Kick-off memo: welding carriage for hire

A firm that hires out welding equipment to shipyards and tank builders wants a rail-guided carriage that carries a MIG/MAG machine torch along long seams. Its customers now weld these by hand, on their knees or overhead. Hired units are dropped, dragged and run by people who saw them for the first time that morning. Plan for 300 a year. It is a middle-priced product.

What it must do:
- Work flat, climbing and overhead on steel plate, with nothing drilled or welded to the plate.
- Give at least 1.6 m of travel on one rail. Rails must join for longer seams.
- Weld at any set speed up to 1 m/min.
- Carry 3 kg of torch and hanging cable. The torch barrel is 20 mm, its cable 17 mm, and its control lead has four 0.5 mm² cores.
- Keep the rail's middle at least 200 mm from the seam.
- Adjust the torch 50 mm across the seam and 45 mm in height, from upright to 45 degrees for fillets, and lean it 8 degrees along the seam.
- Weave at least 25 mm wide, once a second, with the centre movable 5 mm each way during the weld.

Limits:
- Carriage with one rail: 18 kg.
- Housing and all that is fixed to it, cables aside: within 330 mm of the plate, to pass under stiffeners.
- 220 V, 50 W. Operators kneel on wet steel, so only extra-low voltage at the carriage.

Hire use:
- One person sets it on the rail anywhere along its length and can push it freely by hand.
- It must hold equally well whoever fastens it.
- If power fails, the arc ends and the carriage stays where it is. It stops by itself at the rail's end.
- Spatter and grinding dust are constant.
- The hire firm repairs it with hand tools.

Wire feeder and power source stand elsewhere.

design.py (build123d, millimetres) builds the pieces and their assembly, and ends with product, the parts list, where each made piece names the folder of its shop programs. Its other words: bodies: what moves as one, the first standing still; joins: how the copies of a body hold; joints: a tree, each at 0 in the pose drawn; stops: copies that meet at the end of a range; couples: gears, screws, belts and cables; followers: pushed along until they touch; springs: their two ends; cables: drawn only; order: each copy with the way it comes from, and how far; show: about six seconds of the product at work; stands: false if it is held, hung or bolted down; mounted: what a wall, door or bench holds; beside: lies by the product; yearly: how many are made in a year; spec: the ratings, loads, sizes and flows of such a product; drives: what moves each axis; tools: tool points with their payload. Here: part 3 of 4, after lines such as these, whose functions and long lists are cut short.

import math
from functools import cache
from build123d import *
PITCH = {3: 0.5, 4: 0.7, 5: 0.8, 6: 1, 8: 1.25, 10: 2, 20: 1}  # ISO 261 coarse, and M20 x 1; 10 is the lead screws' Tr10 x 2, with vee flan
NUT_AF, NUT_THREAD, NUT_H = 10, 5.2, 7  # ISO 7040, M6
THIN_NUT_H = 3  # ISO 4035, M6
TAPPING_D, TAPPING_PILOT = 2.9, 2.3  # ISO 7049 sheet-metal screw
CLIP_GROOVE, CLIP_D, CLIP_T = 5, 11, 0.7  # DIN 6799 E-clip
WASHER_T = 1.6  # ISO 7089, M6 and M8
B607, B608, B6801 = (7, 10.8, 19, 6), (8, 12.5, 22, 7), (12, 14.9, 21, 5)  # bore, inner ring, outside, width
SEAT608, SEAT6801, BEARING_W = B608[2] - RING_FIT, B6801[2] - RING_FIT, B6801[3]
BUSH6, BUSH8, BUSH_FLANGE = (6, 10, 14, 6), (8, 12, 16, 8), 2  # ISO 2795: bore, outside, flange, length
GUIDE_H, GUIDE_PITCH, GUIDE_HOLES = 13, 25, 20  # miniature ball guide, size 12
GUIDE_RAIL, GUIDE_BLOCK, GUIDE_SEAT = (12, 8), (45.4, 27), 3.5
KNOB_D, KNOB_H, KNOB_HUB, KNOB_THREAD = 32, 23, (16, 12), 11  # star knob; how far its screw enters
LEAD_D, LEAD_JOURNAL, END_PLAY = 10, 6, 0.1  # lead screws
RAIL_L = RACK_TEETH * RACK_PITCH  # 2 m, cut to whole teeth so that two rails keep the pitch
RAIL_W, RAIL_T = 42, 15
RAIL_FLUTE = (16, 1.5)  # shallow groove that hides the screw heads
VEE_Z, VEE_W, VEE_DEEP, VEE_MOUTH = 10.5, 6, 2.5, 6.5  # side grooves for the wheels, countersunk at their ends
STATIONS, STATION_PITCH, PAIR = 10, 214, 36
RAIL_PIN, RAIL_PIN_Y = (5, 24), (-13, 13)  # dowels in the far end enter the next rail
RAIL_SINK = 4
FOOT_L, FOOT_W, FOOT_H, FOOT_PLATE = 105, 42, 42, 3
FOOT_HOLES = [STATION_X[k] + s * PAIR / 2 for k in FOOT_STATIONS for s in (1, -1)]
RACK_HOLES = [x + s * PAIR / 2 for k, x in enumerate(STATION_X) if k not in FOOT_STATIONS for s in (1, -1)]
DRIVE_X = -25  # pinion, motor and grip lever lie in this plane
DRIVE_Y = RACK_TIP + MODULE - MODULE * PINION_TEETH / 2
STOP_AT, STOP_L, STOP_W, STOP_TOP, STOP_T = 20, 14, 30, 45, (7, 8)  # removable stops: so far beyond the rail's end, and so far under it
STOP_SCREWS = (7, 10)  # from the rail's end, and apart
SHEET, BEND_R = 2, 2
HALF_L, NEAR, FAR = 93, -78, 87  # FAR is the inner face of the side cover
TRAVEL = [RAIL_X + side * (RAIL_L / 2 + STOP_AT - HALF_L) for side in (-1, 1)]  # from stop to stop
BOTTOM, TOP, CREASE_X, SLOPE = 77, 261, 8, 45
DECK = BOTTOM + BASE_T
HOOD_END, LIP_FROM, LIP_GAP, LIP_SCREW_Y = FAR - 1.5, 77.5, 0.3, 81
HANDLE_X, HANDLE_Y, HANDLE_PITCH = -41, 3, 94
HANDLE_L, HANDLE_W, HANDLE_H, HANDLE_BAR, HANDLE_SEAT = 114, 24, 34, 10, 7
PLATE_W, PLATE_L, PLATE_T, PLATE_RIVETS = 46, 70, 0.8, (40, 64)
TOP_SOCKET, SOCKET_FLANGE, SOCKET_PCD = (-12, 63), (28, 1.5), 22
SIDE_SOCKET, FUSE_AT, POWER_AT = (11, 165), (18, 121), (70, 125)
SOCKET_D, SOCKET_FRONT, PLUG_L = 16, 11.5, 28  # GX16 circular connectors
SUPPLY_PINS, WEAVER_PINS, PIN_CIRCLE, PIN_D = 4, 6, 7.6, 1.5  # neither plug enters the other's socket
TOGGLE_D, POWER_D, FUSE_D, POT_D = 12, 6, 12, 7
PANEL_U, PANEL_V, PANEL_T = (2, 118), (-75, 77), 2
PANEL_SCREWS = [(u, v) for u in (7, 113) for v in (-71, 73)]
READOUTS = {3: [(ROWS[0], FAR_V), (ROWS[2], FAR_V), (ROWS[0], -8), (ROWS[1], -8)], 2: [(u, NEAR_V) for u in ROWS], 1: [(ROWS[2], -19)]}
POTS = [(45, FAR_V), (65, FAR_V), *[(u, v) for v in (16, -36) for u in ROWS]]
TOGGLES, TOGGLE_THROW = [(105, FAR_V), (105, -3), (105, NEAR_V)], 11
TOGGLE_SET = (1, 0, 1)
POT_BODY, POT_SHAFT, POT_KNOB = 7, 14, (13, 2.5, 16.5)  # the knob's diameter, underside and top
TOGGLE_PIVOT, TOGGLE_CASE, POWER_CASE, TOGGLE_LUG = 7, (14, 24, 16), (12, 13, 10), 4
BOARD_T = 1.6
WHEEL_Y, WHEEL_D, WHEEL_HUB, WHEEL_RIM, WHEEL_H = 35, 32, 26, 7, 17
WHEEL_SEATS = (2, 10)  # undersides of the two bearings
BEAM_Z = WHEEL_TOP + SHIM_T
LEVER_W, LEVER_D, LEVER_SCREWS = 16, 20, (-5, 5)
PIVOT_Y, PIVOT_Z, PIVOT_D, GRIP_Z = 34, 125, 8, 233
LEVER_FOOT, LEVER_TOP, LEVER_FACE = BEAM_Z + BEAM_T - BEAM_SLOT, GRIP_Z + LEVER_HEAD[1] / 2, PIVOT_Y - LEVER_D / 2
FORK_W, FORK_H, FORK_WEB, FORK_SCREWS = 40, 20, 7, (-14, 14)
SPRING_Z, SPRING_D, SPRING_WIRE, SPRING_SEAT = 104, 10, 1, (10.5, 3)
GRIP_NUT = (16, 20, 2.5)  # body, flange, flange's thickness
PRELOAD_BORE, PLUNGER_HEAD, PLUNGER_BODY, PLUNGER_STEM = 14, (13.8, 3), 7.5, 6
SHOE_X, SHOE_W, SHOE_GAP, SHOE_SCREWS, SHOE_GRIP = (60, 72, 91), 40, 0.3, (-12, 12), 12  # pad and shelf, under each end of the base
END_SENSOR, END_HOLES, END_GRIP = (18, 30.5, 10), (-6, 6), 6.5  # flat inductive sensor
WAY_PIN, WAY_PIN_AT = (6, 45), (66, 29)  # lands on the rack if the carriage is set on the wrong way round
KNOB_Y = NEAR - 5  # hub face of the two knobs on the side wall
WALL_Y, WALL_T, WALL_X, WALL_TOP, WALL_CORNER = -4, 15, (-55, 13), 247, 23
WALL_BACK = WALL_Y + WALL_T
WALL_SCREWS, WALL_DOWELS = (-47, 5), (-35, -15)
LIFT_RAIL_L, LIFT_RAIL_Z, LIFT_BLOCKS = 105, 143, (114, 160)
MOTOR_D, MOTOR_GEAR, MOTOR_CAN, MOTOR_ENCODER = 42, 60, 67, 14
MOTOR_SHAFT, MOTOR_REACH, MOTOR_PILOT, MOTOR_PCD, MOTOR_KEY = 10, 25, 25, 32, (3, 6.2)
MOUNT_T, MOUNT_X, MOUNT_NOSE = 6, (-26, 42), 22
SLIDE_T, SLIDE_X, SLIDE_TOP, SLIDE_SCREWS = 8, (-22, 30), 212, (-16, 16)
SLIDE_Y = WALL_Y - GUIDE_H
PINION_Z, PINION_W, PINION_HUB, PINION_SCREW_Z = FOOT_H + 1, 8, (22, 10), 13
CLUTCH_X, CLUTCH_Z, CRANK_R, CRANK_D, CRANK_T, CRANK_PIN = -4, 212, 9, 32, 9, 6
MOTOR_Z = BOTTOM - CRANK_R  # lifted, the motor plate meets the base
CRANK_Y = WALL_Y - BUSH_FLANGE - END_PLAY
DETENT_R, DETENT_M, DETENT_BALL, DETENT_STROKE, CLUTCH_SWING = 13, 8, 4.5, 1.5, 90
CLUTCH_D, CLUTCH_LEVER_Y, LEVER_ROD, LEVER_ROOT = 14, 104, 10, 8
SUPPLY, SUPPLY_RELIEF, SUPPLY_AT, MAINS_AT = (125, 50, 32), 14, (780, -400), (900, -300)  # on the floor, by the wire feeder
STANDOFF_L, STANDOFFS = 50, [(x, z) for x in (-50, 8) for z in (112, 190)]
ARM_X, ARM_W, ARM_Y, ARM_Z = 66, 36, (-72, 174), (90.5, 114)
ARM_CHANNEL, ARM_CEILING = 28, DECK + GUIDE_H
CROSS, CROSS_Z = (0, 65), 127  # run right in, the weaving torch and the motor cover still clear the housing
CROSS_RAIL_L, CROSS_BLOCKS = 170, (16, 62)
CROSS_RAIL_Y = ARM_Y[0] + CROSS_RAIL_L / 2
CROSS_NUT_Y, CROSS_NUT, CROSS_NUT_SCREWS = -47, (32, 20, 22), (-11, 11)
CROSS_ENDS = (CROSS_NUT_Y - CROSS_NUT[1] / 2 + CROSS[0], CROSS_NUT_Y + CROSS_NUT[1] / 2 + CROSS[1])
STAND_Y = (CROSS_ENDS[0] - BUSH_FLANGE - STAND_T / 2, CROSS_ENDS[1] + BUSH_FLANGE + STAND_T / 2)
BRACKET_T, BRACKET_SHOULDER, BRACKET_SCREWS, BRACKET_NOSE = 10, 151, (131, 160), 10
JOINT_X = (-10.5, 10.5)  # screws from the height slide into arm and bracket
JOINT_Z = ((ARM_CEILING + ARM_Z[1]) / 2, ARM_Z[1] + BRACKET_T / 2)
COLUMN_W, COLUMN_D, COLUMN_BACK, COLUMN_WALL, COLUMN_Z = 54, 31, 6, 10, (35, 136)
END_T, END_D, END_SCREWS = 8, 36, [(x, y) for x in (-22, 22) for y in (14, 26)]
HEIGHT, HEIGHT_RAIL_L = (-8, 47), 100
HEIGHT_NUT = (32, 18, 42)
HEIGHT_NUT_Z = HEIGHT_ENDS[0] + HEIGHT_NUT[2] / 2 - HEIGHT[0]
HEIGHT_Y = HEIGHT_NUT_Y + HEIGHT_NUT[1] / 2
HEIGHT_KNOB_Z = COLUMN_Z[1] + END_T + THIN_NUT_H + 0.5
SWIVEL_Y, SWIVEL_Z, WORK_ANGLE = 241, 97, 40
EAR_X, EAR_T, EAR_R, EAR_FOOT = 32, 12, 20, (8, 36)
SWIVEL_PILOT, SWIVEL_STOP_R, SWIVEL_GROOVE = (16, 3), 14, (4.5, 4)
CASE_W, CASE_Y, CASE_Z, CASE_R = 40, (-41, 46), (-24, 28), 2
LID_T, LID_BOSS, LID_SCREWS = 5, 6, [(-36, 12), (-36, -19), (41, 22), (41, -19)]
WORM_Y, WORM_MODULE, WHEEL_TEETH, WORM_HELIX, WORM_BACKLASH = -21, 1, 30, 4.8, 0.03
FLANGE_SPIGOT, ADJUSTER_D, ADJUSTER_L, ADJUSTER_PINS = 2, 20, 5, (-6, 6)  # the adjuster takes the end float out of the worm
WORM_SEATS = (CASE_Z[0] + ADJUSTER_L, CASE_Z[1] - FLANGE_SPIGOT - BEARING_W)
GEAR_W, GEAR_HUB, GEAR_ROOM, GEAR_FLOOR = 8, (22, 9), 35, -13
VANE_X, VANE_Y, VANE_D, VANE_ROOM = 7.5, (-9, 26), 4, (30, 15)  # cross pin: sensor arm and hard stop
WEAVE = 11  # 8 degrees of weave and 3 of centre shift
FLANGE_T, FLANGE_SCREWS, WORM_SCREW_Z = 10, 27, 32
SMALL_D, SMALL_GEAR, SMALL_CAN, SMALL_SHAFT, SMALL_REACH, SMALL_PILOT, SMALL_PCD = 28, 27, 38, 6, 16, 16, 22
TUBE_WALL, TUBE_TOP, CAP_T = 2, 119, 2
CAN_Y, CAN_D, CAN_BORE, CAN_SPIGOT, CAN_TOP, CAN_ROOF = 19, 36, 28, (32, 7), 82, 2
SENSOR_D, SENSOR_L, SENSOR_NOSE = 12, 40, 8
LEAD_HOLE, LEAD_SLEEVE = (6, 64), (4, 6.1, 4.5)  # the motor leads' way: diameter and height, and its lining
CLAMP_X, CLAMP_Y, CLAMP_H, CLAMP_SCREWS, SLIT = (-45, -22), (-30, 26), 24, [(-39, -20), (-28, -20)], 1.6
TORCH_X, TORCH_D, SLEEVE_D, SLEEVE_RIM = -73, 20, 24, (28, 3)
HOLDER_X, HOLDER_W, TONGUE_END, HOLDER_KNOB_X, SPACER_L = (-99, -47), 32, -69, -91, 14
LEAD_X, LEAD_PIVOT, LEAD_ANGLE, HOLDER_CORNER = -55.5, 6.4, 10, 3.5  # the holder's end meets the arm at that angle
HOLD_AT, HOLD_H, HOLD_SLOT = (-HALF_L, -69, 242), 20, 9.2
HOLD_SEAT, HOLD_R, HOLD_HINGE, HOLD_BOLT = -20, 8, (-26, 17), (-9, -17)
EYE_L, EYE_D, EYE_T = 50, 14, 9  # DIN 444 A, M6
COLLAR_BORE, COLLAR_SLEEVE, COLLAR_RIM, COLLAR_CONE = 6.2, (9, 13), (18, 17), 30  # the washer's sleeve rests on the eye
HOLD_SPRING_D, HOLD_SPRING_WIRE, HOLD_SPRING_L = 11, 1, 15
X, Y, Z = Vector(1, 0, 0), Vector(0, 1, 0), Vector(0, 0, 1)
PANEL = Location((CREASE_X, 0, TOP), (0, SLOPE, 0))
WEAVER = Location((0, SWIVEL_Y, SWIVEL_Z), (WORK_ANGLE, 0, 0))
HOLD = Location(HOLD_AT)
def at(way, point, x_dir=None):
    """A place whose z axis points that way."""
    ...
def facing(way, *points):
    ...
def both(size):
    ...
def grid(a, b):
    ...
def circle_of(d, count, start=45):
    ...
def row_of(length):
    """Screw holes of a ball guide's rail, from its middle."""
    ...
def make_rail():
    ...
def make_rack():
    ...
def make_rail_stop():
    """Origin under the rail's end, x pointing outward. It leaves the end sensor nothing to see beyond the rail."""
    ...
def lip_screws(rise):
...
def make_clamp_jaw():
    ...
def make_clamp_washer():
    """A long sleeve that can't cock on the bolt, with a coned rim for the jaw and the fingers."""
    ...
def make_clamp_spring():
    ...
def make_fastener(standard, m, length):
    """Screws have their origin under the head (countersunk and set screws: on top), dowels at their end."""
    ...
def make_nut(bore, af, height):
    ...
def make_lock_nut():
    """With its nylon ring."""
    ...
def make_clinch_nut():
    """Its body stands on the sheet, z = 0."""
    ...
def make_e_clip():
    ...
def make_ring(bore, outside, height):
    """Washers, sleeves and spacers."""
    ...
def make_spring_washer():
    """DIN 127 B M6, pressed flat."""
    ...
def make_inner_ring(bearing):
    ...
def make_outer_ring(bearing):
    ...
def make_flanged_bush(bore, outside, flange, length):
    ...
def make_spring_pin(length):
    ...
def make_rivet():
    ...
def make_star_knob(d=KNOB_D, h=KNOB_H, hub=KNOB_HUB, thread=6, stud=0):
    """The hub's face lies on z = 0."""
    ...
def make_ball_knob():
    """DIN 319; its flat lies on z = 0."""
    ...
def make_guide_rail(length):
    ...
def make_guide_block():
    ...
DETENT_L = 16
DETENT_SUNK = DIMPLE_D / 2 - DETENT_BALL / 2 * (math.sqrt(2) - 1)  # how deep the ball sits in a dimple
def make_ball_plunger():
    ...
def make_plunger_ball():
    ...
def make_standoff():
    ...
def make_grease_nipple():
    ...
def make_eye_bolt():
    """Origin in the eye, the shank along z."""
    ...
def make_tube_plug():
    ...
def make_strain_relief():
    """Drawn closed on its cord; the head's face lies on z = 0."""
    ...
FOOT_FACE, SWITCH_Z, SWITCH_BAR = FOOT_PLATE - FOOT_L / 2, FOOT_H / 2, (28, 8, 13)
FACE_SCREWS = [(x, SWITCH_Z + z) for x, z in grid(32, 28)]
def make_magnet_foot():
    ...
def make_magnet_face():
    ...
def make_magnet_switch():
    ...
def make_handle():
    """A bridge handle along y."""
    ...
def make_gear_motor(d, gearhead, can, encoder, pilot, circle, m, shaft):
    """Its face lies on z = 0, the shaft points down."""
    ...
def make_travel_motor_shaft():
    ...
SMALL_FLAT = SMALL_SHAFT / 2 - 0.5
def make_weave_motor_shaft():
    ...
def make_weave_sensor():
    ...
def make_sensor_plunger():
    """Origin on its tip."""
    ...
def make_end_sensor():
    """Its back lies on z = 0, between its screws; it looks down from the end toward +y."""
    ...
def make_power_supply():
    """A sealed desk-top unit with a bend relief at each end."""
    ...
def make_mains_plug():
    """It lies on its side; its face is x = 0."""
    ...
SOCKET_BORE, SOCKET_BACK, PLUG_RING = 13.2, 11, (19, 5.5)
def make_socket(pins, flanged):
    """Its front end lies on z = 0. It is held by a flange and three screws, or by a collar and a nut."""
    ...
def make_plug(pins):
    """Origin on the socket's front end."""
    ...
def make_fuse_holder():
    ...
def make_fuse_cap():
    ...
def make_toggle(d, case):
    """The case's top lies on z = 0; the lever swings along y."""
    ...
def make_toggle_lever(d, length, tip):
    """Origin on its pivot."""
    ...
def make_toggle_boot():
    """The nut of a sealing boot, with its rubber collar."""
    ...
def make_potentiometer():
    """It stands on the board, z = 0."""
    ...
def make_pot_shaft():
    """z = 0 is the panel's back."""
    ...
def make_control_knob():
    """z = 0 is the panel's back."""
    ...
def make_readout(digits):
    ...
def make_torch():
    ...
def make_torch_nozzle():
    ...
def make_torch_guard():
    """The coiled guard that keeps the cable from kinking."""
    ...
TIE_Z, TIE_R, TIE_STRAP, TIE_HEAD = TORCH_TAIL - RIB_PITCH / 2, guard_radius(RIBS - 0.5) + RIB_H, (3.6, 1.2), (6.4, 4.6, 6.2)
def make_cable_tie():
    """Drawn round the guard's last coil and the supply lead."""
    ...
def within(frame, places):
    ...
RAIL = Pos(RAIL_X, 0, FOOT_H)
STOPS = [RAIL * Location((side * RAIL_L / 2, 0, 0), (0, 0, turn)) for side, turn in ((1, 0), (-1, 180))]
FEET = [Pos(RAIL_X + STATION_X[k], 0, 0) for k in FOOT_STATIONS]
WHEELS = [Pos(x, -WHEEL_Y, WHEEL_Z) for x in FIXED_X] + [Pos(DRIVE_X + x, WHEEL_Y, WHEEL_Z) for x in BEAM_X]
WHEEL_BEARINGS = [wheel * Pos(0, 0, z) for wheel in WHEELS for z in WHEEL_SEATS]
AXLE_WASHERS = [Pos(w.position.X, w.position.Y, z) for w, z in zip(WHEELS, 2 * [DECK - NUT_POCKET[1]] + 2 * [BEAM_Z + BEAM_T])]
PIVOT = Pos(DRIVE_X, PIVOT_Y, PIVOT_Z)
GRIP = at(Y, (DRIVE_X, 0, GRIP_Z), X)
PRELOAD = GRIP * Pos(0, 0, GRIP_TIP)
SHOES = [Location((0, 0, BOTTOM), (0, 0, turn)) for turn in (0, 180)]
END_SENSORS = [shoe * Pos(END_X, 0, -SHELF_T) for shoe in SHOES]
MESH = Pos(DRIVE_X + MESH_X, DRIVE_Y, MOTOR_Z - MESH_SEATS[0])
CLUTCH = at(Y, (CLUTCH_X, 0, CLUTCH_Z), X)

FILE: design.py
CLUTCH_HANDLE = CLUTCH * at(LEVER_WAY, (0, 0, CLUTCH_LEVER_Y))
DETENT = at(-Y, (CLUTCH_X, CRANK_Y + END_PLAY, CLUTCH_Z + DETENT_R))
MOTOR = Location((DRIVE_X, DRIVE_Y, MOTOR_Z), (0, 0, -90))
LIFT_RAIL = at(-Y, (DRIVE_X, WALL_Y, LIFT_RAIL_Z), Z)
CROSS_RAIL = at(-Z, (ARM_X, CROSS_RAIL_Y, ARM_CEILING), Y)
HEIGHT_RAIL = at(Y, (ARM_X, ARM_Y[1] + COLUMN_BACK, HEIGHT_RAIL_Z), Z)
ARM = Pos(ARM_X, 0, ARM_Z[1])
COLUMN = Pos(ARM_X, ARM_Y[1], 0)
END_PLATES = [COLUMN * at(way, (0, 0, z), x_dir) for way, z, x_dir in zip((-Z, Z), COLUMN_Z, (-X, X))]
STAR_KNOBS = [at(-Y, (DRIVE_X, KNOB_Y, GRIP_Z)), at(-Y, (ARM_X, KNOB_Y, CROSS_Z)), Pos(ARM_X, HEIGHT_Y, HEIGHT_KNOB_Z)]
SLIDE_BUSHES = [at(Y, (ARM_X, CROSS_ENDS[0] - BUSH_FLANGE, CROSS_Z)), at(-Y, (ARM_X, CROSS_ENDS[1] + BUSH_FLANGE, CROSS_Z)),
                at(Z, (ARM_X, HEIGHT_Y, COLUMN_Z[0])), at(-Z, (ARM_X, HEIGHT_Y, COLUMN_Z[1]))]
WORM_AXIS = WEAVER * Pos(0, WORM_Y, 0)
FLANGE = WORM_AXIS * Pos(0, 0, CASE_Z[1])
WEAVE_AXIS = WEAVER * at(X, (0, 0, 0), Y)
WORM_BEARING = WORM_AXIS * Pos(0, 0, WORM_SEATS[0])
WEAVER_BEARINGS = [WORM_AXIS * Pos(0, 0, WORM_SEATS[1])] + [WEAVE_AXIS * Pos(0, 0, x) for x in (GEAR_FLOOR - BEARING_W, INNER_SEAT)]
SENSOR = WEAVER * Pos(VANE_X, CAN_Y, 0)
TORCH = WEAVER * Pos(TORCH_X, 0, 0)
TIE = TORCH * Location((0, 0, TIE_Z), (0, 0, -90))  # the lead lies behind the guard, where the housing can't pinch it
LEAD = WEAVER * at(Y, (LEAD_X, CLAMP_Y[1], 0))
TORCH_KNOB = WEAVER * at(Y, (HOLDER_KNOB_X, HOLDER_W / 2, 0))
SWIVEL = WEAVE_AXIS * Pos(0, 0, EAR_X + EAR_T)
EYE = HOLD * at(-Y, (*HOLD_BOLT, 0), Z)
EYE_SPRING = EYE * Pos(0, 0, EYE_D / 2 + COLLAR_RIM[1])
TOP_PLUG = Pos(*TOP_SOCKET, TOP - SHEET + SOCKET_FRONT)
SIDE_PLUG = at(-Y, (SIDE_SOCKET[0], NEAR + SHEET - SOCKET_FRONT, SIDE_SOCKET[1]), X)
FUSE = at(-Y, (FUSE_AT[0], NEAR, FUSE_AT[1]), X)
POWER = at(X, (HALF_L - SHEET, *POWER_AT), Y)
MAIN = at(Y, (0, WALL_BACK + STANDOFF_L, 0), -X)
ON_POTS, ON_TOGGLES = ([PANEL * Pos(u, v) for u, v in points] for points in (POTS, TOGGLES))
ON_READOUTS = {digits: [PANEL * Pos(u, v, -POT_BODY) for u, v in points] for digits, points in READOUTS.items()}
ADAPTER, MAINS = Pos(*SUPPLY_AT), Pos(*MAINS_AT)


def from_below(points, sink):
    return facing(-Z, *[(x, y, BOTTOM + sink) for x, y in points])


def in_guide(rail, length):
    return [rail * Pos(x, 0, GUIDE_SEAT) for x in row_of(length)]


RAIL_SEAT = RAIL_T - RAIL_FLUTE[1] - RAIL_SINK
BLOCK_HOLES = grid(GUIDE_HOLES, GUIDE_HOLES)
FASTENERS = {  # standard, diameter, length, places
    "Rack screw": ("ISO4762", 4, 8, [RAIL * Pos(x, 0, RAIL_SEAT) for x in RACK_HOLES]),
    "Foot screw": ("ISO4762", 4, 20, [RAIL * Pos(x, 0, RAIL_SEAT) for x in FOOT_HOLES]),
    "Rail dowel": ("ISO2338", *RAIL_PIN, within(RAIL, facing(-X, *[((RAIL_PIN[1] - RAIL_L) / 2, y, VEE_Z) for y in RAIL_PIN_Y]))),
    "Stop screw": ("ISO4762", 4, 12, [stop * at(-Z, (-STOP_SCREWS[0], y, -STOP_T[0])) for stop in STOPS for y in both(STOP_SCREWS[1])]),
    "Face plate screw": ("ISO10642", 3, 8, [foot * at(-Y, (x, -FOOT_L / 2, z)) for foot in FEET for x, z in FACE_SCREWS]),
    "Bulkhead screw": ("ISO4762", 6, 16, from_below([(x, WALL_MID) for x in WALL_SCREWS], BASE_SINK[6])),
    "Bulkhead dowel": ("ISO2338", 5, 16, [Pos(x, WALL_MID, DECK - 9) for x in WALL_DOWELS]),
    "Fork screw": ("ISO4762", 5, 20, facing(-Y, *[(DRIVE_X + x, WALL_Y + FORK_SINK, PIVOT_Z) for x in FORK_SCREWS])),
    "Pivot pin": ("ISO2338", PIVOT_D, FORK_W, [PIVOT * at(-X, (FORK_W / 2, 0, 0))]),
    "Beam screw": ("ISO4762", 5, 14, facing(-Z, *[(DRIVE_X, PIVOT_Y + y, BEAM_Z) for y in LEVER_SCREWS])),
    "Lift rail screw": ("ISO4762", 3, 8, in_guide(LIFT_RAIL, LIFT_RAIL_L)),
    "Motor slide screw": ("ISO4762", 3, 8, facing(-Y, *[(DRIVE_X + x, SLIDE_Y - SLIDE_T + SLIDE_SINK, z) for x, z in LIFT_HOLES])),
    "Travel motor screw": ("ISO4762", 4, 12, within(MOTOR, facing(-Z, *[(x, y, -MOUNT_T) for x, y in circle_of(MOTOR_PCD, 4)]))),
    "Motor plate screw": ("ISO4762", 4, 14, facing(-Z, *[(DRIVE_X + x, SLIDE_MID, MOTOR_Z - MOUNT_T) for x in SLIDE_SCREWS])),
    "Pinion set screw": ("ISO4026", 4, 4, [at(-Y, (DRIVE_X, DRIVE_Y - MOTOR_KEY[1] - 4, PINION_Z + PINION_SCREW_Z))]),
    "Crank pin": ("ISO2338", CRANK_PIN, 18, [at(-Y, (CLUTCH_X, CRANK_Y - 0.5, CLUTCH_Z - CRANK_R))]),
    "Shoe screw": ("ISO4762", 4, 20, from_below(at_both_ends(SHOE_HOLES), -SHOE_GRIP)),
    "End sensor screw": ("ISO4762", 3, 14, [sensor * at(-Z, (x, 0, -END_GRIP)) for sensor in END_SENSORS for x in END_HOLES]),
    "Way pin": ("ISO2338", *WAY_PIN, facing(-Z, (*WAY_PIN_AT, DECK - 0.5))),
    "Board screw": ("ISO4762", 3, 6, [MAIN * Pos(-x, z, BOARD_T) for x, z in STANDOFFS]),
    "Cross block screw": ("ISO4762", 3, 10, from_below(CROSS_BLOCK_HOLES, BASE_SINK[3])),
    "Cross rail screw": ("ISO4762", 3, 10, in_guide(CROSS_RAIL, CROSS_RAIL_L)),
    "Stand screw": ("ISO4762", 4, 16, from_below(STAND_HOLES, BASE_SINK[4])),
    "Cross nut screw": ("ISO4762", 4, 30, [ARM * Pos(x, CROSS_NUT_Y, CROSS_NUT[2]) for x in CROSS_NUT_SCREWS]),
    "Bracket screw": ("ISO4762", 5, 16, [ARM * Pos(0, y, BRACKET_T - BRACKET_SINK) for y in BRACKET_SCREWS]),
    "Slide body screw": ("ISO10642", 4, 16, within(COLUMN, facing(Y, *[(x, COLUMN_BACK, z) for x in JOINT_X for z in JOINT_Z]))),
    "Height rail screw": ("ISO4762", 3, 8, in_guide(HEIGHT_RAIL, HEIGHT_RAIL_L)),
    "End plate screw": ("ISO4762", 3, 12, [plate * Pos(x, y, END_T - END_SINK) for plate in END_PLATES for x, y in END_SCREWS]),

    "Height nut screw": ("ISO4762", 3, 25, facing(Y, *[(ARM_X + x, SWIVEL_Y + EAR_BACK + EAR_FOOT[0] - EAR_SINK, HEIGHT_NUT_Z + z) for x, z in BLOCK_HOLES])),
    "Swivel screw": ("ISO4762", 8, 25, [SWIVEL * Pos(0, 0, WASHER_T)]),
    "Swivel stop pin": ("ISO2338", 4, 10, [WEAVE_AXIS * Pos(SWIVEL_STOP_R, 0, EAR_X - 7)]),
    "Lid screw": ("ISO10642", 3, 10, [WEAVE_AXIS * Pos(y, z, CASE_W / 2 + LID_T) for y, z in LID_SCREWS]),
    "Weave motor screw": ("ISO4762", 3, 10, within(FLANGE, facing(-Z, *[(x, y, FLANGE_SINK) for x, y in circle_of(SMALL_PCD, 4)]))),
    "Flange screw": ("ISO4762", 3, 12, [FLANGE * Pos(x, y, FLANGE_T - FLANGE_SINK) for x, y in FLANGE_HOLES]),
    "Worm set screw": ("ISO4026", 3, 3, [WORM_AXIS * at(-X, (-SMALL_FLAT - 3, 0, WORM_SCREW_Z))]),
    "Motor cover screw": ("ISO7380", 3, 6, [WORM_AXIS * at(X * side, (side * CASE_W / 2, 0, WORM_SCREW_Z)) for side in (-1, 1)]),
    "Can set screw": ("ISO4026", 4, 10, [WEAVER * at(Y, (0, CAN_Y + CAN[1][0] / 2 + 10, CAN_SCREW_Z))]),
    "Vane pin": ("ISO8734", VANE_D, VANE_Y[1] - VANE_Y[0], [WEAVER * at(-Y, (VANE_X, VANE_Y[1], 0))]),
    "Weave arm screw": ("ISO4762", 4, 20, [WEAVER * Pos(x, y, CLAMP_H / 2) for x, y in CLAMP_SCREWS]),
    "Lead angle screw": ("ISO4762", 6, 25, [LEAD * Pos(0, 0, 2 * WASHER_T)]),
    "Hood screw": ("ISO7380", 4, 8, REAR_SCREWS + SIDE_SCREWS),
    "Cover screw": ("ISO7380", 3, 6, lip_screws(SHEET + LIP_GAP)),
    "Panel screw": ("ISO7380", 3, 6, [PANEL * Pos(u, v, PANEL_T) for u, v in PANEL_SCREWS]),
    "Socket screw": ("TAPPING", TAPPING_D, 6.5, [Pos(x, y, TOP + SOCKET_FLANGE[1]) for x, y in SOCKET_HOLES]),
    "Handle screw": ("ISO4762", 6, 20, [Pos(x, y, TOP + HANDLE_SEAT) for x, y in HANDLE_HOLES]),
    "Clamp base screw": ("ISO4762", 4, 8, facing(X, *[(SHEET - HALF_L, y, z) for y, z in HOLD_HOLES])),
    "Jaw pin": ("ISO2338", 4, HOLD_H, [HOLD * Pos(*HOLD_HINGE, -HOLD_H / 2)]),
    "Eye pin": ("ISO2338", 6, HOLD_H, [HOLD * Pos(*HOLD_BOLT, -HOLD_H / 2)]),
}


def placed(piece, places, rise=0):
    return [place * Pos(0, 0, rise) * piece for place in places]


def fastened(name):
    *size, places = FASTENERS[name]
    return placed(make_fastener(*size), places)


if __name__ == "__main__":
    washer, nut, guide_block = make_ring(6.4, 12, WASHER_T), make_lock_nut(), make_guide_block()
    under_handle = facing(-Z, *[(x, y, TOP - SHEET) for x, y in HANDLE_HOLES])
    assembly = Compound(children=[
        RAIL * make_rail(),  # Rail-1
        RAIL * make_rack(),  # Rack-1
        *placed(make_magnet_foot(), FEET),  # Magnet foot
        *placed(make_magnet_face(), FEET),  # Magnet face plate
        *placed(make_magnet_switch(), [foot * at(-Y, (0, -FOOT_L / 2, SWITCH_Z), X) for foot in FEET]),  # Magnet switch
        *fastened("Face plate screw"),  # Face plate screw
        *fastened("Rack screw"),  # Rack screw
        *fastened("Foot screw"),  # Foot screw
        *fastened("Rail dowel"),  # Rail dowel
        *placed(make_rail_stop(), STOPS),  # Rail stop
        *fastened("Stop screw"),  # Stop screw

        Pos(0, 0, BOTTOM) * make_base_plate(),  # Base plate-1
        *fastened("Way pin"),  # Way pin
        *placed(make_rail_shoe(), SHOES),  # Rail shoe
        *fastened("Shoe screw"),  # Shoe screw
        *placed(make_end_sensor(), END_SENSORS),  # End sensor
        *fastened("End sensor screw"),  # End sensor screw
        *placed(make_guide_wheel(), WHEELS),  # Guide wheel
        *placed(make_inner_ring(B608), WHEEL_BEARINGS),  # Wheel bearing inner ring
        *placed(make_outer_ring(B608), WHEEL_BEARINGS),  # Wheel bearing outer ring
        *placed(make_wheel_spacer(), WHEEL_BEARINGS[::2] + WHEEL_BEARINGS[5::2], B608[3]),  # Wheel spacer
        *placed(make_fixed_axle(), WHEELS[:2], WHEEL_SEATS[0]),  # Fixed axle
        *placed(make_beam_axle(), WHEELS[2:], WHEEL_SEATS[0]),  # Beam axle
        *placed(make_wheel_post(), WHEELS[:2], WHEEL_H),  # Wheel post
        *placed(washer, AXLE_WASHERS),  # Axle washer
        *placed(nut, AXLE_WASHERS, WASHER_T),  # Axle nut
        Pos(DRIVE_X, WHEEL_Y, BEAM_Z) * make_wheel_beam(),  # Wheel beam-1
        *fastened("Beam screw"),  # Beam screw
        PIVOT * make_grip_lever(),  # Grip lever-1
        PRELOAD * make_grip_plunger(),  # Grip plunger-1
        PRELOAD * Pos(0, 0, PLUNGER_HEAD[1]) * make_preload_spring(),  # Preload spring-1
        PRELOAD * Pos(0, 0, CLIP_SEAT[0]) * make_e_clip(),  # Plunger clip-1
        PIVOT * make_pivot_fork(),  # Pivot fork-1
        *fastened("Pivot pin"),  # Pivot pin
        *fastened("Fork screw"),  # Fork screw
        GRIP * make_grip_screw(),  # Grip screw-1
        GRIP * Pos(0, 0, WALL_Y) * make_grip_nut(),  # Grip nut-1
        at(Y, (DRIVE_X, WALL_BACK - SPRING_SEAT[1], SPRING_Z)) * make_grip_spring(),  # Grip spring-1

        Pos(0, WALL_Y, 0) * make_bulkhead(),  # Bulkhead-1
        *fastened("Bulkhead screw"),  # Bulkhead screw
        *fastened("Bulkhead dowel"),  # Bulkhead dowel
        LIFT_RAIL * make_guide_rail(LIFT_RAIL_L),  # Lift rail-1
        *placed(guide_block, [LIFT_RAIL * Pos(z - LIFT_RAIL_Z, 0, 0) for z in LIFT_BLOCKS]),  # Lift block
        *fastened("Lift rail screw"),  # Lift rail screw
        Pos(DRIVE_X, SLIDE_Y, MOTOR_Z) * make_motor_slide(),  # Motor slide-1
        *fastened("Motor slide screw"),  # Motor slide screw
        Pos(DRIVE_X, DRIVE_Y, MOTOR_Z) * make_motor_plate(),  # Motor plate-1
        *fastened("Motor plate screw"),  # Motor plate screw
        MESH * make_mesh_spring(),  # Mesh spring-1
        MOTOR * make_gear_motor(MOTOR_D, MOTOR_GEAR, MOTOR_CAN, MOTOR_ENCODER, MOTOR_PILOT, MOTOR_PCD, 4, MOTOR_SHAFT),  # Travel motor-1
        MOTOR * make_travel_motor_shaft(),  # Travel motor shaft-1
        *fastened("Travel motor screw"),  # Travel motor screw
        MOTOR * Pos(0, 0, PINION_Z - MOTOR_Z) * make_pinion(),  # Pinion-1
        *fastened("Pinion set screw"),  # Pinion set screw
        CLUTCH * make_clutch_shaft(),  # Clutch shaft-1
        CLUTCH * Pos(0, 0, CRANK_Y) * make_clutch_crank(),  # Clutch crank-1
        CLUTCH * at(X, (CRANK_D / 2 - 4, 0, CRANK_Y - CRANK_T / 2)) * make_spring_pin(24),  # Crank spring pin-1
        *fastened("Crank pin"),  # Crank pin
        *placed(make_flanged_bush(*BUSH8), [at(-Y, (CLUTCH_X, WALL_Y, CLUTCH_Z)), at(Y, (CLUTCH_X, WALL_BACK, CLUTCH_Z))]),  # Clutch bush
        DETENT * make_ball_plunger(),  # Ball plunger-1
        DETENT * Pos(0, 0, END_PLAY + DETENT_SUNK - DETENT_BALL / 2) * make_plunger_ball(),  # Plunger ball-1
        CLUTCH_HANDLE * make_clutch_lever(),  # Clutch lever-1
        CLUTCH_HANDLE * Pos(0, 0, CLUTCH_LEVER[3][1]) * make_ball_knob(),  # Ball knob-1

        ADAPTER * make_power_supply(),  # Power supply-1
        MAINS * make_mains_plug(),  # Mains plug-1
        *placed(make_standoff(), facing(Y, *[(x, WALL_BACK, z) for x, z in STANDOFFS])),  # Standoff
        MAIN * make_main_board(),  # Main board-1
        *fastened("Board screw"),  # Board screw

        Pos(0, 0, 0) * make_hood(),  # Hood-1
        *placed(make_clinch_nut(), [hole * at(-Z, (0, 0, -SHEET)) for hole in CLINCH_HOLES]),  # Clinch nut
        Pos(0, NEAR, 0) * make_side_wall(),  # Side wall-1
        Pos(0, 0, 0) * make_side_cover(),  # Side cover-1
        *fastened("Hood screw"),  # Hood screw
        *fastened("Cover screw"),  # Cover screw
        Pos(HANDLE_X, HANDLE_Y, TOP) * make_name_plate(),  # Name plate-1
        *placed(make_rivet(), [Pos(x, y, TOP + PLATE_T) for x, y in RIVET_HOLES]),  # Rivet
        Pos(HANDLE_X, HANDLE_Y, TOP) * make_handle(),  # Handle-1
        *fastened("Handle screw"),  # Handle screw
        *placed(washer, under_handle),  # Handle washer
        *placed(nut, under_handle, WASHER_T),  # Handle nut
        TOP_PLUG * make_socket(WEAVER_PINS, True),  # Weaver socket-1
        *fastened("Socket screw"),  # Socket screw
        TOP_PLUG * make_plug(WEAVER_PINS),  # Weaver plug-1
        SIDE_PLUG * make_socket(SUPPLY_PINS, False),  # Supply socket-1
        SIDE_PLUG * Pos(0, 0, SHEET - SOCKET_FRONT) * make_nut(SOCKET_D, 19, 2.5),  # Socket nut-1
        SIDE_PLUG * make_plug(SUPPLY_PINS),  # Supply plug-1
        FUSE * make_fuse_holder(),  # Fuse holder-1
        FUSE * make_fuse_cap(),  # Fuse cap-1
        FUSE * Pos(0, 0, -SHEET - 3) * make_nut(FUSE_D, 14, 3),  # Fuse holder nut-1
        POWER * make_toggle(POWER_D, POWER_CASE),  # Power switch-1
        POWER * Location((0, 0, TOGGLE_PIVOT), (-TOGGLE_THROW, 0, 0)) * make_toggle_lever(POWER_D, 10, 2.5),  # Power lever-1
        POWER * Pos(0, 0, SHEET) * make_nut(POWER_D, 8, 2),  # Power switch nut-1

        PANEL * make_panel(),  # Panel-1
        *fastened("Panel screw"),  # Panel screw
        PANEL * Pos(0, 0, -POT_BODY - BOARD_T) * make_display_board(),  # Display board-1
        *placed(make_readout(3), ON_READOUTS[3]),  # Three-digit readout
        *placed(make_readout(2), ON_READOUTS[2]),  # Two-digit readout
        *placed(make_readout(1), ON_READOUTS[1]),  # One-digit readout
        *placed(make_potentiometer(), ON_POTS, -POT_BODY),  # Potentiometer
        *placed(make_pot_shaft(), ON_POTS),  # Potentiometer shaft
        *placed(make_nut(POT_D, 9, 2), ON_POTS, PANEL_T),  # Potentiometer nut
        *placed(make_control_knob(), ON_POTS),  # Control knob
        *placed(make_toggle(TOGGLE_D, TOGGLE_CASE), ON_TOGGLES),  # Toggle switch
        *placed(make_toggle_lever(TOGGLE_D, 21, 4.5), [p * Location((0, 0, TOGGLE_PIVOT), (-TOGGLE_THROW * way, 0, 0)) for p, way in zip(ON_TOGGLES, TOGGLE_SET)]),  # Toggle lever
        *placed(make_toggle_boot(), ON_TOGGLES, PANEL_T),  # Toggle boot

        HOLD * make_clamp_base(),  # Clamp base-1
        *fastened("Clamp base screw"),  # Clamp base screw
        HOLD * make_clamp_jaw(),  # Clamp jaw-1
        *fastened("Jaw pin"),  # Jaw pin
        *fastened("Eye pin"),  # Eye pin
        EYE * make_eye_bolt(),  # Eye bolt-1
        EYE * Pos(0, 0, EYE_D / 2) * make_clamp_washer(),  # Clamp washer-1
        EYE_SPRING * make_clamp_spring(),  # Clamp spring-1
        EYE_SPRING * Pos(0, 0, HOLD_SPRING_L) * make_star_knob(),  # Clamp knob-1

        ARM * make_cross_arm(),  # Cross arm-1
        CROSS_RAIL * make_guide_rail(CROSS_RAIL_L),  # Cross rail-1
        *placed(guide_block, [CROSS_RAIL * Pos(y - CROSS_RAIL_Y, 0, 0) for y in CROSS_BLOCKS]),  # Cross block
        *fastened("Cross rail screw"),  # Cross rail screw
        *fastened("Cross block screw"),  # Cross block screw
        ARM * Pos(0, CROSS_NUT_Y, 0) * make_cross_nut(),  # Cross nut-1
        *fastened("Cross nut screw"),  # Cross nut screw
        *placed(make_screw_stand(), [Pos(ARM_X, y, CROSS_Z) for y in STAND_Y]),  # Screw stand
        *fastened("Stand screw"),  # Stand screw
        at(Y, (ARM_X, 0, CROSS_Z), X) * make_cross_screw(),  # Cross screw-1
        *placed(make_flanged_bush(*BUSH6), SLIDE_BUSHES),  # Slide bush
        *placed(make_star_knob(), STAR_KNOBS),  # Star knob
        *placed(make_nut(6, NUT_AF, THIN_NUT_H), STAR_KNOBS, -THIN_NUT_H),  # Lock nut

        ARM * make_arm_bracket(),  # Arm bracket-1
        *fastened("Bracket screw"),  # Bracket screw
        COLUMN * make_slide_body(),  # Slide body-1
        *fastened("Slide body screw"),  # Slide body screw
        *placed(make_end_plate(), END_PLATES),  # End plate
        *fastened("End plate screw"),  # End plate screw
        HEIGHT_RAIL * make_guide_rail(HEIGHT_RAIL_L),  # Height rail-1
        HEIGHT_RAIL * Pos(HEIGHT_NUT_Z - HEIGHT_RAIL_Z, 0, 0) * guide_block,  # Height block-1
        *fastened("Height rail screw"),  # Height rail screw
        at(-Z, (ARM_X, HEIGHT_Y, 0), X) * make_height_screw(),  # Height screw-1
        Pos(ARM_X, HEIGHT_Y, HEIGHT_NUT_Z) * make_height_nut(),  # Height nut-1
        Pos(EAR_X, SWIVEL_Y, SWIVEL_Z) * make_swivel_bracket(),  # Swivel bracket-1
        *fastened("Height nut screw"),  # Height nut screw

        WEAVER * make_weaver_case(),  # Weaver case-1
        WEAVER * make_weaver_lid(),  # Weaver lid-1
        *fastened("Lid screw"),  # Lid screw
        *fastened("Swivel screw"),  # Swivel screw
        SWIVEL * make_ring(8.4, 16, WASHER_T),  # Swivel washer-1
        *fastened("Swivel stop pin"),  # Swivel stop pin
        WEAVER * at(Y, (0, CASE_Y[1], 0)) * make_grease_nipple(),  # Grease nipple-1
        *placed(make_inner_ring(B6801), WEAVER_BEARINGS),  # Weaver bearing inner ring
        *placed(make_outer_ring(B6801), WEAVER_BEARINGS),  # Weaver bearing outer ring
        WORM_AXIS * Rot(0, 0, 90) * make_worm(),  # Worm-1
        WORM_BEARING * make_inner_ring(B607),  # Worm bearing inner ring-1
        WORM_BEARING * make_outer_ring(B607),  # Worm bearing outer ring-1
        WORM_AXIS * make_worm_adjuster(),  # Worm adjuster-1
        *fastened("Worm set screw"),  # Worm set screw
        FLANGE * make_motor_flange(),  # Motor flange-1
        *fastened("Flange screw"),  # Flange screw
        FLANGE * Pos(0, 0, FLANGE_T) * make_gear_motor(SMALL_D, SMALL_GEAR, SMALL_CAN, 0, SMALL_PILOT, SMALL_PCD, 3, SMALL_SHAFT),  # Weave motor-1
        FLANGE * Pos(0, 0, FLANGE_T) * make_weave_motor_shaft(),  # Weave motor shaft-1
        *fastened("Weave motor screw"),  # Weave motor screw
        WORM_AXIS * make_motor_cover(),  # Motor cover-1
        *fastened("Motor cover screw"),  # Motor cover screw
        WORM_AXIS * Pos(0, 0, TUBE_TOP) * make_tube_plug(),  # Cover cap-1
        SENSOR * Pos(0, 0, CAN_FLOOR) * make_weave_sensor(),  # Weave sensor-1
        SENSOR * Pos(0, 0, VANE_D / 2) * make_sensor_plunger(),  # Sensor plunger-1
        WEAVER * Pos(0, CAN_Y, 0) * make_sensor_can(),  # Sensor can-1
        *fastened("Can set screw"),  # Can set screw
        WEAVER * Pos(0, CAN_Y, CAN_TOP) * make_strain_relief(),  # Strain relief-1
        *placed(make_ring(*LEAD_SLEEVE), [WEAVER * at(way, (0, y, LEAD_HOLE[1])) for way, y in ((Y, CAN_Y - CAN_D / 2), (-Y, WORM_Y + CASE_W / 2))], -0.4),  # Lead sleeve
        WEAVE_AXIS * make_weave_shaft(),  # Weave shaft-1
        WEAVE_AXIS * make_worm_wheel(),  # Worm wheel-1
        WEAVE_AXIS * Pos(0, 0, HUB_END) * make_hub_spacer(),  # Hub spacer-1
        *fastened("Vane pin"),  # Vane pin
        WEAVER * make_weave_arm(),  # Weave arm-1
        WEAVER * Pos(CLAMP_PIN_X, 0, CLAMP_H / 2) * make_spring_pin(CLAMP_H),  # Arm spring pin-1
        *fastened("Weave arm screw"),  # Weave arm screw

        TORCH * make_torch_holder(),  # Torch holder-1
        *fastened("Lead angle screw"),  # Lead angle screw
        LEAD * washer,  # Lead washer-1
        LEAD * Pos(0, 0, WASHER_T) * make_spring_washer(),  # Spring washer-1
        TORCH * make_torch_sleeve(),  # Torch sleeve-1
        TORCH_KNOB * make_ring(5.3, 10, SPACER_L),  # Knob spacer-1
        TORCH_KNOB * Pos(0, 0, SPACER_L) * make_star_knob(25, 16, (12, 8), 5, 40),  # Torch knob-1
        TORCH * make_torch(),  # Torch-1
        TORCH * make_torch_nozzle(),  # Torch nozzle-1
        TORCH * make_torch_guard(),  # Torch guard-1
        TIE * make_cable_tie(),  # Cable tie-1
    ])

# ================================================================ product
def n(name, *numbers):
    """Those copies of a piece; all of them, for a fastener."""
    return [f"{name}-{k}" for k in numbers or range(1, len(FASTENERS[name][3]) + 1 if name in FASTENERS else 2)]


def each(*names):
    return [copy for name in names for copy in n(name)]


def upto(count, *names):
    return [copy for name in names for copy in n(name, *range(1, count + 1))]


def xyz(vector):
    return [round(v, 4) for v in vector]


def spot(frame, *point):
    return xyz((frame * Pos(*point)).position)


def heading(frame, way=Z):
    return xyz((frame * Pos(way)).position - frame.position)


def thread(d, start, end, male=False, pitch=None, at=(0, 0)):
    """Along the piece's z."""
    return {"male": male, "d": d, "pitch": pitch or PITCH[d], "from": [*at, start], "to": [*at, end]}


def threads_of(steps, sizes=(6, LEAD_D)):
    """The threads among a turned piece's steps."""
    spans = [(d, z0, z1) for (d, z1), z0 in zip(steps[1:], [steps[0], *(z for _, z in steps[1:])])]
    return [thread(d, z0, z1, True) for d, z0, z1 in spans if d in sizes and z1 - z0 > 4]


def made(name, material, finish, threads=()):
    return {name: {"folder": name.lower().replace(" ", "_"), "material": material, "finish": finish, **({"threads": list(threads)} if threads else {})}}


def bought(name, sold_as, material=None, finish=None, grams=None, threads=None, **more):
    facts = {"bought": sold_as, "material": material, "finish": finish, "grams": grams, "threads": threads, **more}
    return {name: {key: value for key, value in facts.items() if value}}


ALLOY, BRIGHT, BLACK, GREY = "aluminium 6061-T6", "aluminium", "black paint", "#9b979c paint"
FREE_STEEL, TOUGH_STEEL, BRASS = "free-cutting steel 11SMnPb30", "alloy steel 42CrMo4", "brass C360"
BRIGHT_SCREWS = ("Face plate screw", "Panel screw", "Cover screw", "Socket screw", "Rack screw")
MAGNET = "permanent-magnet base with release knob, 105 x 42 x 42, 1200 N"
TRAVEL_MOTOR = "planetary gear motor 42 mm, 24 V 16 W, 264:1, 10 rpm, 6 N m, with Hall encoder"
WEAVE_MOTOR = "planetary gear motor 28 mm, 24 V 12 W, 15:1, 200 rpm, 0.375 N m"
GUIDE = "profile rail and carriage miniature 12, long, {} long, 3.72 kN".format
PLUNGER = "ball plunger M8 x 16, slot, steel, heavy spring, 47 to 73 N, with locking patch"
SENSOR_UNIT = "linear potentiometer 5k with sprung plunger, 10 mm stroke, M8 nose"
FUSE_UNIT = "panel fuse holder 5 x 20, 250 V, with fuse T2A"
POWER_UNIT = "toggle switch M6, on-off, DPST, 5 A 28 V DC"
TOGGLE_UNIT = "toggle switch M12 with rubber boot, 6 A 250 V"
POT_UNIT = "PCB potentiometer 9 mm, 10k linear, low body, M7 bush, D shaft"
TORCH_UNIT = "MIG/MAG machine torch 350 A, straight, 20 mm barrel, with four-core control lead 4 x 0.5 mm2"
BLOCK_THREADS = [thread(3, GUIDE_H, GUIDE_H - GUIDE_SEAT, at=point) for point in BLOCK_HOLES]
SOCKET_THREAD, KNOB_BUSH = thread(SOCKET_D, SHEET - SOCKET_FRONT, 0, True, 1), [thread(6, 0, KNOB_THREAD + 1)]

PIECES = [
    made("Rail", ALLOY, BRIGHT),
    made("Rack", "steel C45", "steel"),
    made("Rail stop", ALLOY, BRIGHT),
    made("Base plate", ALLOY, BRIGHT),
    made("Rail shoe", "acetal (POM)", "black plastic"),
    made("Guide wheel", TOUGH_STEEL, "ground steel"),
    made("Fixed axle", TOUGH_STEEL, "blackened steel", threads_of(FIXED_AXLE)),
    made("Beam axle", TOUGH_STEEL, "blackened steel", threads_of(BEAM_AXLE)),
    made("Wheel post", FREE_STEEL, "blackened steel"),
    made("Wheel spacer", FREE_STEEL, "blackened steel"),
    made("Wheel beam", ALLOY, BRIGHT),
    made("Grip lever", "steel C45", "blackened steel"),
    made("Pivot fork", ALLOY, BRIGHT),
    made("Grip screw", TOUGH_STEEL, "blackened steel", [thread(6, GRIP_SCREW[0], GRIP_SCREW[1][1], True), thread(LEAD_D, *GRIP_THREAD, True)]),
    made("Grip nut", BRASS, "brass", [thread(LEAD_D, 0, GRIP_BUSH[-1][1])]),
    made("Grip plunger", "steel C45", "blackened steel"),
    *[made(f"{use} spring", "spring steel", "steel") for use in ("Grip", "Preload", "Mesh")],
    made("Bulkhead", ALLOY, BRIGHT),
    made("Motor slide", ALLOY, BRIGHT),
    made("Motor plate", ALLOY, BRIGHT),
    made("Pinion", "steel C45", "blackened steel"),
    made("Clutch shaft", "steel C45", "blackened steel", [{**thread(LEVER_ROOT, 0, 0), "from": xyz(LEVER_WAY * CLUTCH_D / 2 + Z * CLUTCH_LEVER_Y), "to": xyz(Z * CLUTCH_LEVER_Y - LEVER_WAY * CLUTCH_D / 2)}]),
    made("Clutch crank", "steel C45", "blackened steel"),
    made("Clutch lever", "steel C45", "blackened steel", threads_of(CLUTCH_LEVER, (6, LEVER_ROOT))),
    made("Main board", "FR4", "green"),
    made("Display board", "FR4", "green"),
    made("Hood", "aluminium 5052-H32", BLACK),
    made("Side wall", "aluminium 5052-H32", BLACK),
    made("Side cover", "aluminium 5052-H32", BLACK),
    made("Name plate", "aluminium 5052-H32", BRIGHT),
    made("Panel", "aluminium 5052-H32", GREY),
    made("Clamp base", ALLOY, BRIGHT),
    made("Clamp jaw", ALLOY, BRIGHT),
    made("Clamp washer", FREE_STEEL, "zinc steel"),
    made("Clamp spring", "stainless steel 304", "stainless steel"),
    made("Cross arm", ALLOY, BRIGHT),
    made("Cross nut", BRASS, "brass", [{**thread(LEAD_D, 0, 0), "from": [0, -CROSS_NUT[1] / 2, CROSS_Z - ARM_Z[1]], "to": [0, CROSS_NUT[1] / 2, CROSS_Z - ARM_Z[1]]}]),
    made("Screw stand", ALLOY, BRIGHT),
    made("Cross screw", TOUGH_STEEL, "blackened steel", threads_of(CROSS_SCREW)),
    made("Arm bracket", ALLOY, BRIGHT),
    made("Slide body", ALLOY, BRIGHT),
    made("End plate", ALLOY, BRIGHT),
    made("Height screw", TOUGH_STEEL, "blackened steel", threads_of(HEIGHT_SCREW)),

    made("Height nut", BRASS, "brass", [thread(LEAD_D, *both(HEIGHT_NUT[2]))]),
    made("Swivel bracket", ALLOY, BRIGHT),
    made("Weaver case", ALLOY, "black anodised", [thread(ADJUSTER_D, CASE_Z[0], WORM_SEATS[0] + 1.5, at=(0, WORM_Y))]),
    made("Weaver lid", ALLOY, "black anodised"),
    made("Worm", TOUGH_STEEL, "steel"),
    made("Worm adjuster", FREE_STEEL, "blackened steel", threads_of(ADJUSTER, [ADJUSTER_D])),
    made("Hub spacer", FREE_STEEL, "blackened steel"),
    made("Weave shaft", "steel C45", "steel"),
    made("Motor flange", ALLOY, BRIGHT),
    made("Motor cover", "aluminium 6063-T6", "black anodised"),
    made("Sensor can", ALLOY, "black anodised"),
    made("Weave arm", ALLOY, BRIGHT),
    made("Torch holder", ALLOY, BRIGHT),
    made("Torch sleeve", "phenolic laminate", "#6b4226 plastic"),
    *[bought(name, f"{standard} {'M' if standard not in ('ISO2338', 'TAPPING') else ''}{m}x{length}", finish="zinc steel" if name in BRIGHT_SCREWS else None)
      for name, (standard, m, length, _) in FASTENERS.items() if standard != "ISO8734"],
    bought("Vane pin", "hardened dowel pin 4 m6 x 35, steel, ISO 8734", "hardened steel", "ground steel", 3.4),
    *[bought(name, "ISO7089 M6") for name in ("Axle washer", "Handle washer", "Lead washer")],
    *[bought(name, "ISO7040 M6") for name in ("Axle nut", "Handle nut")],
    bought("Swivel washer", "ISO7089 M8"),
    bought("Spring washer", "spring lock washer M6, DIN 127 B, 6.1 x 11.8 x 1.6", "zinc steel", "zinc steel", 0.9),
    bought("Lock nut", "ISO4035 M6"),
    bought("Plunger clip", f"DIN6799 {CLIP_GROOVE}"),
    bought("Clinch nut", "CLINCH M3"),
    bought("Rivet", f"RIVET 2x{PLATE_T + SHEET:g}"),
    *[bought(f"{use} bearing {ring} ring", f"BEARING {size}") for use, size in (("Wheel", 608), ("Weaver", 6801), ("Worm", 607)) for ring in ("inner", "outer")],
    bought("Worm wheel", "throated worm wheel, module 1, 30 teeth, for a one-start right-hand worm at 21 centres, bore 12, hub with 4 mm pin hole", "phosphor bronze", "bronze", 62),
    bought("Knob spacer", "round spacer M5 x 14, bore 5.3, outside 10, aluminium", "aluminium", BRIGHT, 2.1),
    bought("Clutch bush", "flanged sintered bush 8 x 12 x 8, flange 16 x 2", "sintered bronze", "bronze", 4.5),
    bought("Slide bush", "flanged sintered bush 6 x 10 x 6, flange 14 x 2", "sintered bronze", "bronze", 3),
    *[bought(name, "slotted spring pin ISO 8752 3 x 24, heavy duty, 6.32 kN", "spring steel", "blackened steel", 0.8, flexible=True) for name in ("Crank spring pin", "Arm spring pin")],
    *[bought(name, "seven-lobe hand knob 32 x 23, M6 brass bush", "phenolic", "black plastic", 14, KNOB_BUSH) for name in ("Star knob", "Clamp knob")],
    bought("Torch knob", "seven-lobe hand knob 25 x 16, M5 x 40 stud", "phenolic, with steel stud", "black plastic", 12, [thread(5, 0, -40, True)]),
    bought("Ball knob", "ball knob 20, M6, DIN 319", "phenolic", "black plastic", 5, KNOB_BUSH),
    *[bought(f"{use} rail", GUIDE(length), "bearing steel", "ground steel", round(0.65 * length)) for use, length in (("Lift", LIFT_RAIL_L), ("Cross", CROSS_RAIL_L), ("Height", HEIGHT_RAIL_L))],
    *[bought(f"{use} block", GUIDE(length), "bearing steel", "ground steel", 54, BLOCK_THREADS) for use, length in (("Lift", LIFT_RAIL_L), ("Cross", CROSS_RAIL_L), ("Height", HEIGHT_RAIL_L))],
    bought("Ball plunger", PLUNGER, "mild steel", "blackened steel", 4.8, [thread(DETENT_M, -DETENT_L, 0, True)]),
    bought("Plunger ball", PLUNGER, "hardened steel", "steel", 0.4),
    bought("Standoff", "brass board pillar M3 x 50, male-female", "brass", "brass", 11, [thread(3, 0, -6, True), thread(3, STANDOFF_L, STANDOFF_L - 6)]),
    bought("Grease nipple", "cone-head lubricating nipple M6 x 1", "zinc steel", "zinc steel", 3, [thread(6, -5.5, 0, True)]),
    bought("Eye bolt", "swing bolt DIN 444 A M6 x 50", "zinc steel", "zinc steel", 18, [thread(6, EYE_L - 18, EYE_L, True)]),
    bought("Cover cap", "tube end plug 40 x 40 x 2, flat head", "polyethylene", "black plastic", 5),
    bought("Strain relief", "strain relief bushing, hole 10 x 9, round cord 5", "pa6", "black plastic", 0.95),
    bought("Lead sleeve", "rubber cable sleeve for a 6 mm hole, bore 4, 4.5 long", "rubber", "black rubber", 0.1, flexible=True),
    bought("Magnet foot", MAGNET, "steel", BLACK, 1200, [thread(4, FOOT_H, FOOT_H - 12, at=(x, 0)) for x in both(PAIR)]
           + [{**thread(3, 0, 0), "from": [x, FOOT_FACE, z], "to": [x, FOOT_FACE + 7, z]} for x, z in FACE_SCREWS]),
    bought("Magnet face plate", MAGNET, "aluminium", BRIGHT, 13),
    bought("Magnet switch", MAGNET, "zinc alloy", "chrome", 30),
    bought("Handle", "bridge handle 114 x 34, M6 counterbored, 94 centres", "pa6, glass-filled", "black plastic", 40),
    bought("Travel motor", TRAVEL_MOTOR, "steel", "steel", 800, [thread(4, 0, 8, at=point) for point in circle_of(MOTOR_PCD, 4)]),
    bought("Travel motor shaft", TRAVEL_MOTOR, "steel", "ground steel", 25),
    bought("Weave motor", WEAVE_MOTOR, "steel", "steel", 170, [thread(3, 0, 6, at=point) for point in circle_of(SMALL_PCD, 4)]),
    bought("Weave motor shaft", WEAVE_MOTOR, "steel", "ground steel", 6),
    bought("Weave sensor", SENSOR_UNIT, "aluminium", BRIGHT, 15, [thread(8, -SENSOR_NOSE, 0, True)]),
    bought("Sensor plunger", SENSOR_UNIT, "stainless steel", "stainless steel", 3),
    bought("End sensor", "flat inductive proximity sensor 30.5 x 18 x 10, 5 mm (1.8 on aluminium), NPN, normally open, 24 V", "abs", "black plastic", 12),
    bought("Power supply", "desk-top power supply, class II, 220 V to 24 V, 2.5 A, 60 W, 125 x 50 x 32", "pc", "black plastic", 260),
    bought("Mains plug", "two-pin mains plug GB 1002, 10 A 250 V, moulded on a cord 2 x 0.75 mm2", "pvc", "black plastic", 16),
    bought("Weaver socket", "circular connector GX16, flanged panel socket, 6 pins, 125 V 5 A", "zinc alloy", "nickel", 16, [{**SOCKET_THREAD, "from": [0, 0, SHEET + SOCKET_FLANGE[1] - SOCKET_FRONT]}]),
    bought("Supply socket", "circular connector GX16, panel socket, 4 pins, 125 V 5 A", "zinc alloy", "nickel", 12, [SOCKET_THREAD]),
    bought("Socket nut", "panel nut M16 x 1", "brass", "nickel", 2, [thread(SOCKET_D, 0, 2.5, pitch=1)]),
    bought("Weaver plug", "circular connector GX16, cable plug, 6 contacts, 125 V 5 A", "zinc alloy", "nickel", 24, [thread(SOCKET_D, -PLUG_RING[1], 0, pitch=1)]),
    bought("Supply plug", "circular connector GX16, cable plug, 4 contacts, 125 V 5 A", "zinc alloy", "nickel", 24, [thread(SOCKET_D, -PLUG_RING[1], 0, pitch=1)]),
    bought("Fuse holder", FUSE_UNIT, "phenolic", "black plastic", 5, [thread(FUSE_D, -10, 0, True, 1), thread(9, -3, 3, pitch=1)]),
    bought("Fuse cap", FUSE_UNIT, "phenolic", "black plastic", 3, [thread(9, -3, 3, True, 1)]),
    bought("Fuse holder nut", "panel nut M12 x 1", "pa6", "black plastic", 0.3, [thread(FUSE_D, 0, 3, pitch=1)]),
    bought("Power switch", POWER_UNIT, "thermoset plastic, with brass bush", "nickel", 4, [thread(POWER_D, 0, TOGGLE_PIVOT + 1, True, 0.75)]),
    bought("Power lever", POWER_UNIT, "brass", "chrome", 0.6),
    bought("Power switch nut", "panel nut M6 x 0.75", "brass", "nickel", 0.5, [thread(POWER_D, 0, 2, pitch=0.75)]),
    bought("Toggle switch", TOGGLE_UNIT, "thermoset plastic, with brass bush", "black plastic", 16, [thread(TOGGLE_D, 0, TOGGLE_PIVOT + 2, True, 0.75)]),
    bought("Toggle lever", TOGGLE_UNIT, "brass, rubber-covered", "black rubber", 5),
    bought("Toggle boot", "sealing nut M12 x 0.75 for toggle switches", "brass, rubber-covered", "black rubber", 3, [thread(TOGGLE_D, 0, 7, pitch=0.75)]),
    bought("Potentiometer", POT_UNIT, "zinc steel", "zinc steel", 3, [thread(POT_D, POT_BODY, POT_BODY + 5, True, 0.75)]),
    bought("Potentiometer shaft", POT_UNIT, "aluminium", BRIGHT, 1),
    bought("Potentiometer nut", "panel nut M7 x 0.75", "brass", "nickel", 0.5, [thread(POT_D, 0, 2, pitch=0.75)]),
    bought("Control knob", "control knob for shaft 6 mm D, 13 x 14, black", "abs", "black plastic", 1.6),
    *[bought(f"{word}-digit readout", f"seven-segment LED display 0.36 inch, {digits} digit, red, common cathode", "epoxy", "#e8384a plastic", digits)
      for digits, word in ((3, "Three"), (2, "Two"), (1, "One"))],
    bought("Torch", TORCH_UNIT, "brass", "nickel", 230),
    bought("Torch nozzle", TORCH_UNIT, "copper", "copper", 35),
    bought("Torch guard", TORCH_UNIT, "steel", "#59606b paint", 180),
    bought("Cable tie", "cable tie 3.6 x 140, nylon, 180 N", "pa66", "black plastic", 0.7, flexible=True),
]


def wheel_of(k):
    return n("Guide wheel", k) + n("Wheel bearing outer ring", 2 * k - 1, 2 * k)


def axle_of(k):
    spacer = [f"Fixed axle-{k}", f"Wheel post-{k}"] if k < 3 else [f"Beam axle-{k - 2}", f"Wheel spacer-{k + 2}"]
    return spacer + n("Wheel bearing inner ring", 2 * k - 1, 2 * k) + [f"Wheel spacer-{k}", f"Axle washer-{k}", f"Axle nut-{k}"]


READOUT_COPIES = upto(4, "Three-digit readout") + upto(3, "Two-digit readout") + each("One-digit readout")
BODIES = {
    "rail": each("Rail", "Rack", "Rack screw", "Foot screw", "Rail dowel", "Stop screw", "Face plate screw", "Power supply", "Mains plug")
    + upto(2, "Rail stop") + upto(len(FEET), "Magnet foot", "Magnet face plate"),
    "carriage": each(
        "Base plate", "Way pin", "Shoe screw", "End sensor screw", "Bulkhead", "Bulkhead screw", "Bulkhead dowel", "Pivot fork", "Pivot pin", "Fork screw", "Grip nut",
        "Grip spring", "Lift rail", "Lift rail screw", "Ball plunger", "Main board", "Board screw", "Hood", "Side wall", "Side cover", "Hood screw",
        "Cover screw", "Name plate", "Handle", "Handle screw", "Weaver socket", "Socket screw", "Weaver plug", "Supply socket", "Socket nut", "Supply plug", "Fuse holder",
        "Fuse cap", "Fuse holder nut", "Power switch", "Power switch nut", "Panel", "Panel screw", "Display board", "Clamp base", "Clamp base screw", "Jaw pin", "Eye pin",
        "Cross block screw", "Stand screw")
    + upto(2, "Rail shoe", "End sensor", "Clutch bush", "Handle washer", "Handle nut", "Cross block", "Screw stand", "Slide bush")
    + upto(3, "Toggle switch", "Toggle boot") + upto(4, "Standoff", "Rivet")
    + upto(8, "Potentiometer", "Potentiometer nut", "Clinch nut") + READOUT_COPIES + axle_of(1) + axle_of(2),
    "rocker": each("Grip lever", "Preload spring", "Wheel beam", "Beam screw") + axle_of(3) + axle_of(4),
    "grip plunger": each("Grip plunger", "Plunger clip"),
    **{f"wheel {k}": wheel_of(k) for k in range(1, 5)},
    "grip knob": ["Grip screw-1", "Star knob-1", "Lock nut-1"],
    "clutch": each("Clutch shaft", "Clutch crank", "Crank spring pin", "Crank pin", "Clutch lever", "Ball knob"),
    "detent": each("Plunger ball"),
    "motor lift": upto(2, "Lift block") + each("Motor slide", "Motor slide screw", "Motor plate", "Motor plate screw", "Mesh spring", "Travel motor", "Travel motor screw"),
    "pinion": each("Travel motor shaft", "Pinion", "Pinion set screw"),
    "cross knob": ["Cross screw-1", "Star knob-2", "Lock nut-2"],
    "cross slide": each("Cross arm", "Cross rail", "Cross rail screw", "Cross nut", "Cross nut screw", "Arm bracket", "Bracket screw", "Slide body", "Slide body screw",
                        "End plate screw", "Height rail", "Height rail screw") + upto(2, "End plate") + n("Slide bush", 3, 4),
    "height knob": ["Height screw-1", "Star knob-3", "Lock nut-3"],
    "height slide": each("Height block", "Height nut", "Swivel bracket", "Height nut screw"),
    "weaver": each("Weaver case", "Weaver lid", "Lid screw", "Swivel screw", "Swivel washer", "Swivel stop pin", "Grease nipple", "Motor flange", "Flange screw", "Weave motor",
                   "Weave motor screw", "Motor cover", "Motor cover screw", "Cover cap", "Weave sensor", "Sensor can", "Can set screw", "Strain relief")
    + each("Worm adjuster", "Worm bearing outer ring") + upto(2, "Lead sleeve") + upto(3, "Weaver bearing outer ring"),
    "worm": each("Worm", "Worm set screw", "Weave motor shaft", "Worm bearing inner ring", "Weaver bearing inner ring"),
    "sensor plunger": each("Sensor plunger"),
    "weave arm": each("Weave shaft", "Worm wheel", "Hub spacer", "Vane pin", "Weave arm", "Arm spring pin", "Weave arm screw") + n("Weaver bearing inner ring", 2, 3),
    "torch": each("Torch holder", "Lead angle screw", "Lead washer", "Spring washer", "Torch sleeve", "Knob spacer", "Torch knob", "Torch", "Torch nozzle", "Torch guard", "Cable tie"),
    "clamp jaw": each("Clamp jaw"),
    "swing bolt": each("Eye bolt", "Clamp knob"),
    "clamp washer": each("Clamp washer", "Clamp spring"),
    "power lever": each("Power lever"),
    **{f"toggle {k}": n("Toggle lever", k) for k in range(1, 4)},
    **{f"dial {k}": n("Potentiometer shaft", k) + n("Control knob", k) for k in range(1, 9)},
    **{f"magnet switch {k}": n("Magnet switch", k) for k in range(1, len(FEET) + 1)},
}


def joint(name, kind, on, moves, frame, span=None, way=Z, **more):
    """A joint on that axis of a frame."""
    return {"name": name, "type": kind, "on": on, "moves": moves, "at": xyz(frame.position), "axis": heading(frame, way), **({"range": list(span)} if span else {}), **more}


FEED = PITCH[LEAD_D] / 360  # mm of slide for a degree of knob
LEVER_CORNER = (LEVER_D / 2, LEVER_TOP - PIVOT_Z)  # meets the grip nut when the wheels are open
GRIP_SWING = math.degrees(math.asin((PIVOT_Y - WALL_BACK - GRIP_NUT[2]) / math.hypot(*LEVER_CORNER)) - math.atan2(*LEVER_CORNER))
WASHER_LIFT, JAW_SWING = 7, (-2.8, 195)
JOINTS = [
    joint("travel", "slide", "rail", "carriage", Pos(0, 0, FOOT_H + VEE_Z), TRAVEL, X),
    joint("cross", "slide", "carriage", "cross slide", CROSS_RAIL, CROSS, X),
    joint("height", "slide", "cross slide", "height slide", HEIGHT_RAIL, HEIGHT, X),
    joint("work angle", "hinge", "height slide", "weaver", WEAVE_AXIS, (-90 - WORK_ANGLE, 90 - WORK_ANGLE), holds_by=["Weaver lid-1", "Swivel bracket-1"],
          after={"cross knob": CROSS[1] / FEED, "height knob": HEIGHT[1] / FEED}),  # the whole half turn needs both slides run out
    joint("weave", "hinge", "weaver", "weave arm", WEAVE_AXIS, (-WEAVE, WEAVE)),
